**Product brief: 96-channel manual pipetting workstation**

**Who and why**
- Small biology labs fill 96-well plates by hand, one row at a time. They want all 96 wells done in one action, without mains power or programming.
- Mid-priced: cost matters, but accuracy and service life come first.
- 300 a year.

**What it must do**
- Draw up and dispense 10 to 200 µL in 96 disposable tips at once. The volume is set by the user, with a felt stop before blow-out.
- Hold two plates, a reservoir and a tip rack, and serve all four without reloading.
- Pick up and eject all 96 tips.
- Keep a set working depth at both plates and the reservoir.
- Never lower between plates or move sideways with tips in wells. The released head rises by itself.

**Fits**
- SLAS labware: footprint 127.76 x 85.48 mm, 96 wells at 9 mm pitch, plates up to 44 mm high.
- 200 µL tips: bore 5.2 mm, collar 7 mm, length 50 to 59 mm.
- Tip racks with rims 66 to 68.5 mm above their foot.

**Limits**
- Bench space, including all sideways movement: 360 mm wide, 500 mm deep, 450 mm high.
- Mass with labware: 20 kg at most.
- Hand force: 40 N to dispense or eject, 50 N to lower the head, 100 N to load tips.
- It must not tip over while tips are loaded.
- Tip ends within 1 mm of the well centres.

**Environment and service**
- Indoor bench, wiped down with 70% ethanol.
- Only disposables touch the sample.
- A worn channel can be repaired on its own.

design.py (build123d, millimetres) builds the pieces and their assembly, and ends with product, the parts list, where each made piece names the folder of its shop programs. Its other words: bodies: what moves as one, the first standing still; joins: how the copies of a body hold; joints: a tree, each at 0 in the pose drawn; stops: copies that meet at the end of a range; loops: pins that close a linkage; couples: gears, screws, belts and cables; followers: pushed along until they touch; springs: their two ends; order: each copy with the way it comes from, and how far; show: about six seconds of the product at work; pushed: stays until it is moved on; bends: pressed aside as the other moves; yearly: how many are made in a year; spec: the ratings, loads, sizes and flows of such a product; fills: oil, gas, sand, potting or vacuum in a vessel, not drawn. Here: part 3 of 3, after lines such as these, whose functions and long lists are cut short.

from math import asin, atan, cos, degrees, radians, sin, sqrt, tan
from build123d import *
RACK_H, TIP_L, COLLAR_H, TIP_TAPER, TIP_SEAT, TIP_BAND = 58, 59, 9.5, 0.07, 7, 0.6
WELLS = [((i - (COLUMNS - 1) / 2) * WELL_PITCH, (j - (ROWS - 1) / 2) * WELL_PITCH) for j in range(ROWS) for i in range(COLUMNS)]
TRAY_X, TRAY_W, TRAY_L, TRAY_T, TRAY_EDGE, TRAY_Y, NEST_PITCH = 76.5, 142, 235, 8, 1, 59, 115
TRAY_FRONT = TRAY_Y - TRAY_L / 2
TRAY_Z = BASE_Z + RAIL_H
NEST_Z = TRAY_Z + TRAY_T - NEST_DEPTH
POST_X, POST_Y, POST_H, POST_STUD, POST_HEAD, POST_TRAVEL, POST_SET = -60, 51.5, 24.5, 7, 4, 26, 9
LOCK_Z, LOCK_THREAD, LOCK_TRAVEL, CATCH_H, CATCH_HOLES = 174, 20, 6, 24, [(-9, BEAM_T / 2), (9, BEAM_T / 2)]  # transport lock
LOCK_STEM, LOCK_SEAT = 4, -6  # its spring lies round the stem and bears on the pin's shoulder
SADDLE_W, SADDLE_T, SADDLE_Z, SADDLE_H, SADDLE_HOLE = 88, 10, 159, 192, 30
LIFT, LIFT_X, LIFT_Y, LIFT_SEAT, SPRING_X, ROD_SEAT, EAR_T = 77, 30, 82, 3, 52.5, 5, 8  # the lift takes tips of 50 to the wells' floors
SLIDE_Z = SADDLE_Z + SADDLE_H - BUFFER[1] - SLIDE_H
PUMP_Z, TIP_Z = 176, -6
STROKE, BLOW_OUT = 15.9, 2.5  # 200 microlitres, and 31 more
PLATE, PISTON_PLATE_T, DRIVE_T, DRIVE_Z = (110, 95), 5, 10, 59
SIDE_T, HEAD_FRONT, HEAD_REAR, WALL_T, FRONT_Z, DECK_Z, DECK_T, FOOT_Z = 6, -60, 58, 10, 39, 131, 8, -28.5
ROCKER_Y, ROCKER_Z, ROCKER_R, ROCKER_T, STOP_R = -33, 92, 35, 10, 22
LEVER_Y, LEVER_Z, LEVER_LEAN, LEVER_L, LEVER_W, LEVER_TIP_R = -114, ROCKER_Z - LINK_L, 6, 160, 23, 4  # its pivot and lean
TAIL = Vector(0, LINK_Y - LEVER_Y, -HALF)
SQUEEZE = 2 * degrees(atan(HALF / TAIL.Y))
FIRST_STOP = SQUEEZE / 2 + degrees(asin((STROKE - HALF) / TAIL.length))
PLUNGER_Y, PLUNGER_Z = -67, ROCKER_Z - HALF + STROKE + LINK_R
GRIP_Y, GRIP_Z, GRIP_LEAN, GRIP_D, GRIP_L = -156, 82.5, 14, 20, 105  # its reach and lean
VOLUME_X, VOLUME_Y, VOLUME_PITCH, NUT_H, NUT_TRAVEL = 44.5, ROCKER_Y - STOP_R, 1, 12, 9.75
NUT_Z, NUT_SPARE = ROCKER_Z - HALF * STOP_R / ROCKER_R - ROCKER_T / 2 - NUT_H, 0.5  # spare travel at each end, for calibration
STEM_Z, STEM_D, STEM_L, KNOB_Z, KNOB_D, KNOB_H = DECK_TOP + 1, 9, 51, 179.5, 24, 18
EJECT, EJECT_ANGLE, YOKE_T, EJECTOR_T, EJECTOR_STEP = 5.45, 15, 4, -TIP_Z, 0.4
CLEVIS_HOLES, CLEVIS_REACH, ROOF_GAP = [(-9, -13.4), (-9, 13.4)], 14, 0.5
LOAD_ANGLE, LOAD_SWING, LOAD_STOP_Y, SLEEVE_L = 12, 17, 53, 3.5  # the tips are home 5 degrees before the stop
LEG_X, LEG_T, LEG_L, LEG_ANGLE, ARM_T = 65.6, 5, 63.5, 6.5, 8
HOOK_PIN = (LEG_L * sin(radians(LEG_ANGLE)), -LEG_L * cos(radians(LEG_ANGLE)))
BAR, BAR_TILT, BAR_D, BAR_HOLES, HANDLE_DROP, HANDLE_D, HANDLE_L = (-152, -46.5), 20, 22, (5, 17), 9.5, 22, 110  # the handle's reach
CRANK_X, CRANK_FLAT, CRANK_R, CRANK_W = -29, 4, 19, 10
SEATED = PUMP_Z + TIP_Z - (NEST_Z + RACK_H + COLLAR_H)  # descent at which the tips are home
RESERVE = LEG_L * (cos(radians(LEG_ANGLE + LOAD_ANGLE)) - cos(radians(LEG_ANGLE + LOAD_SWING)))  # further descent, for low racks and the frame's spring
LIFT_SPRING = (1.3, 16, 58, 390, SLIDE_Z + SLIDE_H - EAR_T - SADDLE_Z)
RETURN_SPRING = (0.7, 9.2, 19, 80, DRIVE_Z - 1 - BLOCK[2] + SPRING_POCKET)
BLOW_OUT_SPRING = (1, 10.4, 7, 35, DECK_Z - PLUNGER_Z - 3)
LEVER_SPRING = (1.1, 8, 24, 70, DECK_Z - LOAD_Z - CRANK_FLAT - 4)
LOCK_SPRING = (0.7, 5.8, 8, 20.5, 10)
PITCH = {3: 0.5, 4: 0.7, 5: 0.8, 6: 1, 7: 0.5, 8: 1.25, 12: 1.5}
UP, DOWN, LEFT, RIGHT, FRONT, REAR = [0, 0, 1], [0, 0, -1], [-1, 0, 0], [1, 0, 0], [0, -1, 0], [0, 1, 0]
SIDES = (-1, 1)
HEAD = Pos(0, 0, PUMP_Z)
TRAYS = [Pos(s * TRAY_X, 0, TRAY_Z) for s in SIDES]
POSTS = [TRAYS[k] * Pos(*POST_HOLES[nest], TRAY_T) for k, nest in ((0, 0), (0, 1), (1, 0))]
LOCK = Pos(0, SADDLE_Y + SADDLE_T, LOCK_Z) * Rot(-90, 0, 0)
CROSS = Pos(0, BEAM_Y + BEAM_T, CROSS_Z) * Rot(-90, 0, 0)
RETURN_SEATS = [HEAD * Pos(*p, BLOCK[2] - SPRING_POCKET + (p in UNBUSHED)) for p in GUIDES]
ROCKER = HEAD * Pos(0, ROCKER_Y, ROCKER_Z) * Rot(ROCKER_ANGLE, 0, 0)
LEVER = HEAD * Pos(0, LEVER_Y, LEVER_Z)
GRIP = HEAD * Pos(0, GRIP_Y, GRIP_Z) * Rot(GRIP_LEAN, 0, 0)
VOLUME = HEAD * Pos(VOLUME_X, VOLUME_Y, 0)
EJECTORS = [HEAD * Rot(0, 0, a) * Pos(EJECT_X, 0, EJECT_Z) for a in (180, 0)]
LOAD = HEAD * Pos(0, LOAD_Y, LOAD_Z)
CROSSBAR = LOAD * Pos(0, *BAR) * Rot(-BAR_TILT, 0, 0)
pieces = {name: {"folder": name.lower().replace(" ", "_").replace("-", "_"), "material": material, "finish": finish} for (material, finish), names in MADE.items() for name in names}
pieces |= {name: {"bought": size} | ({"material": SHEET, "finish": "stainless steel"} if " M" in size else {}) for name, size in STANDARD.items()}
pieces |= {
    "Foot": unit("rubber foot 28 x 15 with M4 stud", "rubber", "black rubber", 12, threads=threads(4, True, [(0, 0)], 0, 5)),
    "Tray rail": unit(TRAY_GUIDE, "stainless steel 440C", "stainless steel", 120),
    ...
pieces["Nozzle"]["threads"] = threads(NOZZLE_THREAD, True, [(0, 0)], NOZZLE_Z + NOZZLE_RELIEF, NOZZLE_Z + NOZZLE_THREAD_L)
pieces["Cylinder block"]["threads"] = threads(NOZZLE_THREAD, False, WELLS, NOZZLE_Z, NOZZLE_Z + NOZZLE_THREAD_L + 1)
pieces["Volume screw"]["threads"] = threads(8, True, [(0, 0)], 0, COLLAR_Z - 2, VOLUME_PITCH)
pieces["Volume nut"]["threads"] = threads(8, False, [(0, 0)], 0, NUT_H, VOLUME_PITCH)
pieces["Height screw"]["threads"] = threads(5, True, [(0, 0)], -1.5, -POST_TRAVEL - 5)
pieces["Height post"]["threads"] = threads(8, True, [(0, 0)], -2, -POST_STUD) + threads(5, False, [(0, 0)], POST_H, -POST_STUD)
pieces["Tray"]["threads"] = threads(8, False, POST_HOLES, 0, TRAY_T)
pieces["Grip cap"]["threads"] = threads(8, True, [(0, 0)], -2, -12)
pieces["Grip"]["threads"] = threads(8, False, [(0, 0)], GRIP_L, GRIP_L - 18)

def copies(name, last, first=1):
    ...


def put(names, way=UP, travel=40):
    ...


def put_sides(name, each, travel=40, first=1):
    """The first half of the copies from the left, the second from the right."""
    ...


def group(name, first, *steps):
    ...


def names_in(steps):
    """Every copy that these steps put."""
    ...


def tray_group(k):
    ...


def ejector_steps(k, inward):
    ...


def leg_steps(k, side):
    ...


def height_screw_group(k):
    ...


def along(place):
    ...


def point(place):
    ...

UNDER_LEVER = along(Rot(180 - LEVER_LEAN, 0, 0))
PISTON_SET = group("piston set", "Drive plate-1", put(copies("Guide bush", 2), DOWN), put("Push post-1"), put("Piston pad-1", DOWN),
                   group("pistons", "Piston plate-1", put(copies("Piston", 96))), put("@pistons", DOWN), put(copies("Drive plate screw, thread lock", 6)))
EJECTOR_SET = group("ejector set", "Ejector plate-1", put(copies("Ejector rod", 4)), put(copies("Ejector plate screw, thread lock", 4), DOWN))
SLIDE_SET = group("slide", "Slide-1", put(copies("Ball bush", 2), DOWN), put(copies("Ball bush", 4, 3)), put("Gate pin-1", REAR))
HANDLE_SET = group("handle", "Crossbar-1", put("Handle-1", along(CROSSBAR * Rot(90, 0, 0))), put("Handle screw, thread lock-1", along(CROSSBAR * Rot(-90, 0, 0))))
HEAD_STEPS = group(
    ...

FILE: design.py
    put("Pipetting lever-1", UNDER_LEVER, 180), put("Lever pin-1", RIGHT), put("Lever screw, thread lock-1", UNDER_LEVER), put("Link pin-1", LEFT), put("Link clip-1", DOWN, 10),
    group("grip", "Grip-1", put("Grip stud, thread lock-1", along(GRIP * Rot(180, 0, 0))), put("Grip cap-1", along(GRIP))), put("@grip", along(GRIP)),
    put("Knob stem-1"), put("Set screw, thread lock-2", RIGHT), put("Volume knob-1"), put("Set screw, thread lock-3", REAR, 15),
    *ejector_steps(1, 1), *ejector_steps(2, -1), put(copies("Clevis screw", 4), UP, 60),
    *leg_steps(1, LEFT), *leg_steps(2, RIGHT), *put_sides("Spacer", 1, first=3),
    *put_sides("Lever arm", 1), *put_sides("Shaft washer", 1), *put_sides("Shaft screw, thread lock", 1), HANDLE_SET, put("@handle", DOWN), *put_sides("Crossbar screw, thread lock", 2),
    SLIDE_SET, put("@slide", REAR), put(copies("Slide screw", 4), REAR, 50))
SADDLE_SET = group("saddle", "Saddle arm-1", put("Bottom stop-1"), put("Saddle back-1"), put(copies("Arm screw", 2), DOWN), put("Lock body-1; Lock knob-1; Lock spring-1", REAR))
WARE_COPIES = ["Well plate-1", "Deep-well plate-1", "Reservoir-1", "Tip rack-1"]
ORDER = [
    {"put": ["Base-1"]}, put(copies("Frame pin", 4) + copies("Stop bar", 2)), put(copies("Foot", 4) + copies("Stop bar screw", 4), DOWN),
    # The blocks go on with their rails and are tightened last, while a gauge on the frame pins holds the trays square.
    tray_group(1), put("@tray 1"), tray_group(2), put("@tray 2"), put(copies("Block screw", 32), DOWN),
    *[step for k in (1, 2, 3) for step in (height_screw_group(k), put(f"@height screw {k}"))],
    put("Left side frame-1; Right side frame-1; Centre hook-1"), put(copies("Frame screw", 6) + copies("Centre screw", 3), DOWN), put(copies("Hook shoe", 2), FRONT), put(copies("Shoe screw", 2), DOWN, 15),
    group("beam", "Beam-1", put("Cross rail-1; Cross block-1", REAR), put(copies("Cross rail screw", 16), FRONT), put("Gate-1", FRONT), put(copies("Gate screw", 2), FRONT),
          put("Lock catch-1", DOWN), put(copies("Catch screw", 2), DOWN)),
    put("@beam", UP, 60), *put_sides("Beam screw", 3), *put_sides("Head stop, thread lock", 1),
    *[put(f"Head stop {name}-{k}", inward, 30) for name in ("nut", "magnet") for k, inward in ((1, RIGHT), (2, LEFT))],
    SADDLE_SET, {"put": ["@saddle"], "path": [[0, 10, 0], [70, 0, 0], [0, 0, -15], [0, 130, 0]]}, put(copies("Saddle screw", 4), REAR),
    put(copies("Spring rod", 2) + copies("Lift shaft", 2), UP, 20), put(copies("Arm screw", 4, 3), DOWN, 22),
    put(copies("Lift spring", 2), UP, 200), HEAD_STEPS, put("@head", UP, 260),
    group("top arm", "Saddle arm-2", put("Top stop-1", DOWN)), put("@top arm"), put(copies("Arm screw", 8, 5)), put("Rear cover-1", UP, 190), put(copies("Rear cover screw", 4)),
    *[{"put": WARE_COPIES[k::2], "path": [[0, 0, 42], [0, y, 0]]} for k, y in enumerate((-150, 150))], put(copies("Tip", 96), DOWN, 8)]  # the head picks the tips from their rack

DEPTHS = ["left", "left rear", "right"]
BODIES = {
    **{f"{side} tray": [n for n in names_in([tray_group(k)]) if "block" not in n] for k, side in enumerate(("left", "right"), 1)},
    **{f"{nest} height screw": names_in([height_screw_group(k)]) for k, nest in enumerate(DEPTHS, 1)},
    "carriage": ["Cross block-1", "Saddle back-1", "Top stop-1", "Bottom stop-1", "Rear cover-1", *copies("Saddle arm", 2), *copies("Lift shaft", 2), *copies("Arm screw", 8), *copies("Saddle screw", 4),
                 *copies("Rear cover screw", 4), *copies("Spring rod", 2), *copies("Lift spring", 2), "Lock body-1", "Lock spring-1"], "lock knob": ["Lock knob-1"],
    "lever": ["Pipetting lever-1", "Lever pin-1", "Lever screw, thread lock-1", "Link pin-1", "Link clip-1"], "link": ["Link-1"],
    "rocker": ["Rocker-1", "Link pin-2", "Link clip-2", "Roller pin-1", "Drive bearing inner ring-1", *copies("Trunnion", 2)], "drive roller": ["Drive bearing outer ring-1"],
    "pistons": names_in([PISTON_SET]), "plunger": ["Plunger-1", "Plunger nut-1"],
    "volume screw": ["Volume screw-1", "Counter hub-1", "Knob stem-1", "Volume knob-1", *copies("Set screw, thread lock", 3)], "volume nut": ["Volume nut-1"],
    "ejector": ["Yoke-1", *copies("Yoke screw, thread lock", 4), *names_in([EJECTOR_SET])], "left ejector lever": ["Ejector lever-1"], "right ejector lever": ["Ejector lever-2"],
    "loading lever": ["Loading shaft-1", "Crank-1", "Crank screw, thread lock-1", *names_in([HANDLE_SET]), *copies("Spacer", 4), *copies("Crossbar screw, thread lock", 4),
                      *[n for name in ("Hook leg", "Hook pin", "Lever arm", "Shaft washer", "Shaft screw, thread lock") for n in copies(name, 2)]],
    "left hook roller": ["Roller-1"], "right hook roller": ["Roller-2"], "tips": copies("Tip", 96), **{name[:-2].lower(): [name] for name in WARE_COPIES}}
BODIES["head"] = [n for n in names_in([HEAD_STEPS]) if not any(n in body for body in BODIES.values())]
PRESSED = [("Base-1", copies("Frame pin", 4)), ("Saddle arm-1", ["Bottom stop-1"]), ("Slide-1", ["Gate pin-1"]),
           ("Cylinder block-1", copies("Guide rod", 4)), ("Drive plate-1", ["Push post-1", *copies("Guide bush", 2)]), ("Deck-1", ["Spring guide-1"]),
           ("Left side plate-1", ["Pivot bush-3", "Shaft bush-1"]), ("Right side plate-1", ["Pivot bush-4", "Shaft bush-2"]), ("Bracket-1", copies("Pivot bush", 2)),
           ("Rocker-1", ["Roller pin-1", *copies("Trunnion", 2)]), ("Drive bearing inner ring-1", ["Roller pin-1"]),
           *[(f"{outer}-{k + 1}", [f"{pin}-{k + 1}"]) for outer, pin, count in (("Clevis", "Ejector pin", 2), ("Hook leg", "Hook pin", 2), ("Height screw", "Locking pellet", 3)) for k in range(count)]]
BONDED = [("Slide-1", copies("Ball bush", 4)), *[(f"Stop dog-{k}", copies("Tray magnet", 2 * k, 2 * k - 1)) for k in range(1, 5)]]  # with retaining compound


def joint(name, kind, on_body, moves, place, axis, span=None, **more):
    return {"name": name, "type": kind, "on": on_body, "moves": moves, "at": point(place), "axis": axis, **({"range": span} if span else {}), **more}


def spring(copy, sizes, place, below, above):
    return {"copy": copy, "from": [below, point(place)], "to": [above, point(place * Pos(0, 0, sizes[-1]))]}


TURNS, SPARE_TURN = 360 * NUT_TRAVEL / VOLUME_PITCH, 360 * NUT_SPARE / VOLUME_PITCH
POST_LOW, POST_HIGH, POST_OUT = [360 * (rise - POST_SET) / PITCH[5] for rise in (0, POST_TRAVEL, POST_TRAVEL + 5.5)]
DIP = PUMP_Z + FOOT_Z - (TRAY_Z + TRAY_T + POST_H + POST_SET + POST_HEAD)
LEVER_PLAY = degrees(atan(ROOF_GAP / CLEVIS_REACH))
OVER_RACK = {"right tray": NEST_PITCH, "traverse": TRAY_X, "lower": SEATED + RESERVE}


def act(name, moved, start, end, grip, place, by, curve):
    return {"act": name, "joint": moved, "from": start, "to": end, "grip": grip, "at": point(place), "hold": "Base-1", "by": by, "curve": curve, "source": "worked"}


FINGERS = LEVER * Rot(-LEVER_LEAN, 0, 0) * Pos(0, 3.2, 100)
# Estimates: the drag of guides and counter, 0.1 N a seal, and 8 N to seat a tip and 6 N to strip it
PUMP_DRAG = [*copies("Return spring", 4), "drag of 96 greased lip seals"]
TIP_WEDGE = ["Tip-1", "Nozzle-1"]  # one of 96 alike, each with 0.04 of press on its band
ACTS = [
    act("pull the transport lock", "transport lock", LOCK_TRAVEL, 0, "Lock knob-1", LOCK * Pos(0, 0, 24), ["Lock spring-1"], [[LOCK_TRAVEL, 9], [0, 21]]),
    act("plate in nest", "well plate", 10, 0, "Well plate-1", TRAYS[0] * Pos(0, -41, 22), [["Well plate-1", "Tray-1"]], [[10, -0.5], [0, -0.5]]),
    act("drawer", "right tray", 0, NEST_PITCH, "Tray knob-2", TRAYS[1] * Pos(0, TRAY_FRONT - 10, TRAY_T / 2), [*copies("Tray magnet", 8, 5), "wipers and grease of the ball guides"],
        [[0, 9], [3, 3], [NEST_PITCH - 3, 3], [NEST_PITCH, -3]]),
    act("slide the head to its stop", "traverse", 0, TRAY_X, "Grip-1", GRIP * Pos(0, 0, 50), ["Head stop magnet-2", "wipers and grease of the ball guide"],
        [[0, 5], [3, 4], [TRAY_X - 2, 4], [TRAY_X, -4.5]]),
    act("lower the head", "lower", 0, DIP, "Grip cap-1", GRIP * Pos(0, 0, GRIP_L + 13.5), copies("Lift spring", 2), [[0, 17], [DIP, 38]]),
    act("press 96 tips home with the loading lever", "load", 0, LOAD_ANGLE, "Handle-1", CROSSBAR * Pos(0, -75, -HANDLE_DROP), ["Lever spring-1", TIP_WEDGE],
        [[0, 2], [LOAD_ANGLE - 1.7, 5], [LOAD_ANGLE, 80]]),
    act("tip on", "tips", 3, 0, "Tip-1", HEAD * Pos(*WELLS[0], TIP_Z - COLLAR_H), [TIP_WEDGE], [[3, 0], [TIP_BAND, 0], [0, 8]]),
    act("volume dial", "volume", 0, TURNS, "Volume knob-1", VOLUME * Pos(0, 0, KNOB_Z + KNOB_H / 2),
        [["Wave washer-1", "Volume screw-1"], ["Thrust washer-1", "Volume screw-1"], ["Counter hub-1", "Counter-1"]], [[0, 50], [20, 40], [TURNS, 40]]),
    act("set the tips' depth", "left depth", 0, POST_HIGH, "Height screw-1", POSTS[0] * Pos(0, 0, POST_H + POST_SET + 2), [["Locking pellet-1", "Height post-1"]],
        [[0, 40], [POST_HIGH, 30]]),
    act("squeeze the lever to the first stop", "squeeze", 0, FIRST_STOP, "Pipetting lever-1", FINGERS, PUMP_DRAG, [[0, 22], [1, 17], [FIRST_STOP, 24]]),
    act("squeeze on to blow out", "squeeze", FIRST_STOP, SQUEEZE, "Pipetting lever-1", FINGERS, [*PUMP_DRAG, "Blow-out spring-1"], [[FIRST_STOP, 24], [FIRST_STOP + 0.1, 35], [SQUEEZE, 38]]),
    act("pinch the levers to eject 96 tips", "eject", 0, EJECT_ANGLE, "Ejector lever-1", EJECTORS[0] * Pos(-32, 0, 60), ["grip of the tips on their bands, 16 at a time"],
        [[0, 0], [0.2, 21], [1.1, 27], [5.3, 27], [7, 0], [EJECT_ANGLE, -0.5]])]

product = {
    "name": "96-channel manual pipetting workstation",
    "yearly": 300,
    "pieces": pieces,
    "bodies": {"frame": [], **BODIES},
    "joins": [[inner, outer, how] for how, seats in (("press", PRESSED), ("glue", BONDED)) for outer, inners in seats for inner in inners]
             + [["Top stop-1", "Saddle arm-2", "snap"], ["Link clip-1", "Link pin-1", "snap"], ["Link clip-2", "Link pin-2", "snap"]],
    "joints": [
        # Magnets hold trays and carriage against the stop at either end.
        *[joint(f"{side} tray", "slide", "frame", f"{side} tray", TRAYS[k], FRONT, [0, NEST_PITCH], holds_by=[f"Tray magnet-{4 * k + 1}", f"Stop bar-{k + 1}"]) for k, side in enumerate(("left", "right"))],
        *[joint(f"{nest} depth", "screw", f"{nest.split()[0]} tray", f"{nest} height screw", post, UP, [POST_LOW, POST_OUT], pitch=PITCH[5], comes_out=True,
                holds_by=[f"Locking pellet-{k}", f"Height post-{k}"]) for k, (nest, post) in enumerate(zip(DEPTHS, POSTS), 1)],
        joint("traverse", "slide", "frame", "carriage", CROSS, RIGHT, [-TRAY_X, TRAY_X], holds_by=["Head stop magnet-2", "Saddle back-1"]),
        joint("transport lock", "slide", "carriage", "lock knob", LOCK, FRONT, [0, LOCK_TRAVEL], holds_by=["Lock knob-1", "Lock body-1"]),
        # The head comes down at either end of the traverse. It lands on the height screws as set for these tips; turned down for shorter ones, they let it go to the bottom stop
        joint("lower", "slide", "carriage", "head", Pos(0, LIFT_Y, SLIDE_Z), DOWN, [0, DIP], after={"traverse": TRAY_X}),
        joint("squeeze", "hinge", "head", "lever", LEVER, RIGHT, [0, SQUEEZE]),
        joint("link", "hinge", "lever", "link", LEVER * Pos(TAIL), RIGHT),
        joint("rocker", "hinge", "head", "rocker", ROCKER, LEFT),
        joint("drive roller", "hinge", "rocker", "drive roller", ROCKER * Pos(0, ROCKER_R), RIGHT),
        joint("pistons", "slide", "head", "pistons", HEAD * Pos(0, 0, DRIVE_Z), DOWN, [0, STROKE + BLOW_OUT]),
        joint("blow-out", "slide", "head", "plunger", HEAD * Pos(0, PLUNGER_Y, PLUNGER_Z), UP, [0, BLOW_OUT]),
        joint("volume", "hinge", "head", "volume screw", VOLUME * Pos(0, 0, NUT_Z), DOWN, [-SPARE_TURN, TURNS + SPARE_TURN], after={"squeeze": SQUEEZE}, holds_by=["Wave washer-1", "Volume screw-1"]),
        joint("volume stop", "slide", "head", "volume nut", VOLUME * Pos(0, 0, NUT_Z), UP, [-NUT_SPARE, NUT_TRAVEL + NUT_SPARE]),
        joint("eject", "hinge", "head", "left ejector lever", EJECTORS[0], REAR, [-LEVER_PLAY, EJECT_ANGLE], after={"tips": EJECT}, holds_by=["Ejector plate-1", "Tip-6"]),
        joint("second ejector lever", "hinge", "head", "right ejector lever", EJECTORS[1], FRONT, [0, EJECT_ANGLE]),
        joint("ejector", "slide", "head", "ejector", HEAD, DOWN, [0, EJECT]),
        joint("load", "hinge", "head", "loading lever", LOAD, RIGHT, [0, LOAD_SWING], after=OVER_RACK),
        *[joint(f"{side} hook roller", "hinge", "loading lever", f"{side} hook roller", LOAD * Pos(s * (LEG_X + LEG_T), *HOOK_PIN), RIGHT) for side, s in zip(("left", "right"), SIDES)],
        joint("tips", "slide", "head", "tips", HEAD * Pos(0, 0, TIP_Z), DOWN, [0, 25], comes_out=True, holds_by=["Tip-1", "Nozzle-1"]),
        *[joint(name[:-2].lower(), "slide", ("left tray", "right tray")[k // 2], name[:-2].lower(), TRAYS[k // 2] * Pos(0, k % 2 * NEST_PITCH), UP, [0, 360], loose=True,
                after={"traverse": TRAY_X * (1, -1)[k // 2], ("left tray", "right tray")[k // 2]: k % 2 * NEST_PITCH})
          for k, name in enumerate(WARE_COPIES)],
    ],
    "stops": [{"joint": name, "at": value, "between": pair} for name, value, *pair in [
        ("left tray", 0, "Tray stop, thread lock-1", "Stop bar-1"), ("left tray", NEST_PITCH, "Tray stop, thread lock-2", "Stop bar-1"),
        ("right tray", 0, "Tray stop, thread lock-3", "Stop bar-2"), ("right tray", NEST_PITCH, "Tray stop, thread lock-4", "Stop bar-2"),
        *[(f"{nest} depth", POST_LOW, f"Height screw-{k}", f"Height post-{k}") for k, nest in enumerate(DEPTHS, 1)],
        ("traverse", -TRAY_X, "Saddle back-1", "Head stop magnet-1"), ("traverse", TRAY_X, "Saddle back-1", "Head stop magnet-2"), ("transport lock", LOCK_TRAVEL, "Lock knob-1", "Lock body-1"),
        ("lower", 0, "Slide-1", "Top stop-1"), ("lower", DIP, "Left side plate-1", "Height screw-3"),
        ("squeeze", 0, "Rocker-1", "Volume nut-1"), ("squeeze", SQUEEZE, "Link-1", "Plunger-1"), ("blow-out", 0, "Plunger nut-1", "Deck-1"), ("blow-out", BLOW_OUT, "Plunger-1", "Deck-1"),
        ("volume stop", -NUT_SPARE, "Volume nut-1", "Thrust washer-1"), ("volume stop", NUT_TRAVEL + NUT_SPARE, "Volume nut-1", "Volume screw-1"),
        ("eject", -LEVER_PLAY, "Ejector lever-1", "Clevis-1"), ("eject", EJECT_ANGLE, "Yoke-1", "Deck-1"), ("ejector", 0, "Ejector plate-1", "Cylinder block-1"), ("ejector", EJECT, "Yoke-1", "Deck-1"),
        ("load", 0, "Hook leg-2", "Stop screw-2"), ("load", LOAD_SWING, "Hook leg-2", "Stop screw-2")]],
    "loops": [{"between": ["link", "rocker"], "at": point(ROCKER * Pos(0, -ROCKER_R)), "axis": RIGHT}],
    "couples": [{"follows": "volume stop", "drive": "volume", "ratio": VOLUME_PITCH / 360, "between": ["Volume nut-1", "Volume screw-1"]}],
    "followers": [{"joint": "pistons", "between": ["Push post-1", "Drive bearing outer ring-1"], "toward": -1}, {"joint": "blow-out", "between": ["Plunger-1", "Link-1"], "toward": -1},
                  {"joint": "ejector", "between": ["Yoke-1", "Ejector lever-1"], "pushed": True},
                  {"joint": "second ejector lever", "between": ["Ejector lever-2", "Yoke-1"], "toward": 1}],
    "bends": [[f"Locking pellet-{k}", f"Height post-{k}"] for k in (1, 2, 3)],
    "springs": [
        *[spring(f"Lift spring-{k}", LIFT_SPRING, Pos(s * SPRING_X, LIFT_Y, SADDLE_Z), "carriage", "head") for k, s in enumerate(SIDES, 1)],
        *[spring(f"Return spring-{k}", RETURN_SPRING, seat, "head", "pistons") for k, seat in enumerate(RETURN_SEATS, 1)],
        spring("Lock spring-1", LOCK_SPRING, LOCK * Pos(0, 0, LOCK_SEAT), "lock knob", "carriage"),
        spring("Blow-out spring-1", BLOW_OUT_SPRING, HEAD * Pos(0, PLUNGER_Y, PLUNGER_Z + 3), "plunger", "head"),
        spring("Lever spring-1", LEVER_SPRING, LOAD * Pos(CRANK_X, CRANK_R, CRANK_FLAT + 4), "loading lever", "head")],
    "order": ORDER,
    "fills": [{"in": "Reservoir-1", "of": "water", "litres": 0.18}],
    "spec": {
        "size": [320, 441, 392], "grams": 17700, "wetted": ["Tip-1", *WARE_COPIES[:3]], "meets": ["water", "ethanol"], "range_c": [4, 40],
        "mates": [["Tray-1", "SBS nest"], ["Nozzle-1", "tip cone 200"], ["Cylinder block-1", "pitch 9"], ["Well plate-1", "SBS plate"], ["Well plate-1", "wells 96"]],
        "work": [{"drive": "squeeze", "by": "hand", "out": "pistons", "travel": STROKE + BLOW_OUT, "newtons": 30},
                 {"drive": "volume", "by": "finger", "out": "volume stop", "travel": NUT_TRAVEL, "newtons": 1},
                 {"drive": "eject", "by": "hand", "out": "ejector", "travel": EJECT, "newtons": 130}],
        "loads": [{"joint": "load", "newtons": 100}, {"joint": "squeeze", "newtons": 100}, {"on": "Tray-2", "newtons": 770, "way": DOWN, "at": [TRAY_X, 0, NEST_Z]}],
        "acts": ACTS},
    "show": [{"move": {"traverse": TRAY_X, "squeeze": FIRST_STOP}, "seconds": 0.9}, {"move": {"lower": DIP}, "seconds": 0.7}, {"move": {"squeeze": 0}, "seconds": 0.9},
             {"move": {"lower": 0}, "seconds": 0.6}, {"move": {"traverse": -TRAY_X}, "seconds": 1}, {"move": {"lower": DIP}, "seconds": 0.7},
             {"move": {"squeeze": SQUEEZE}, "seconds": 0.9}, {"move": {"lower": 0}, "seconds": 0.6}, {"move": {"traverse": 0, "squeeze": 0}, "seconds": 0.7}],
}
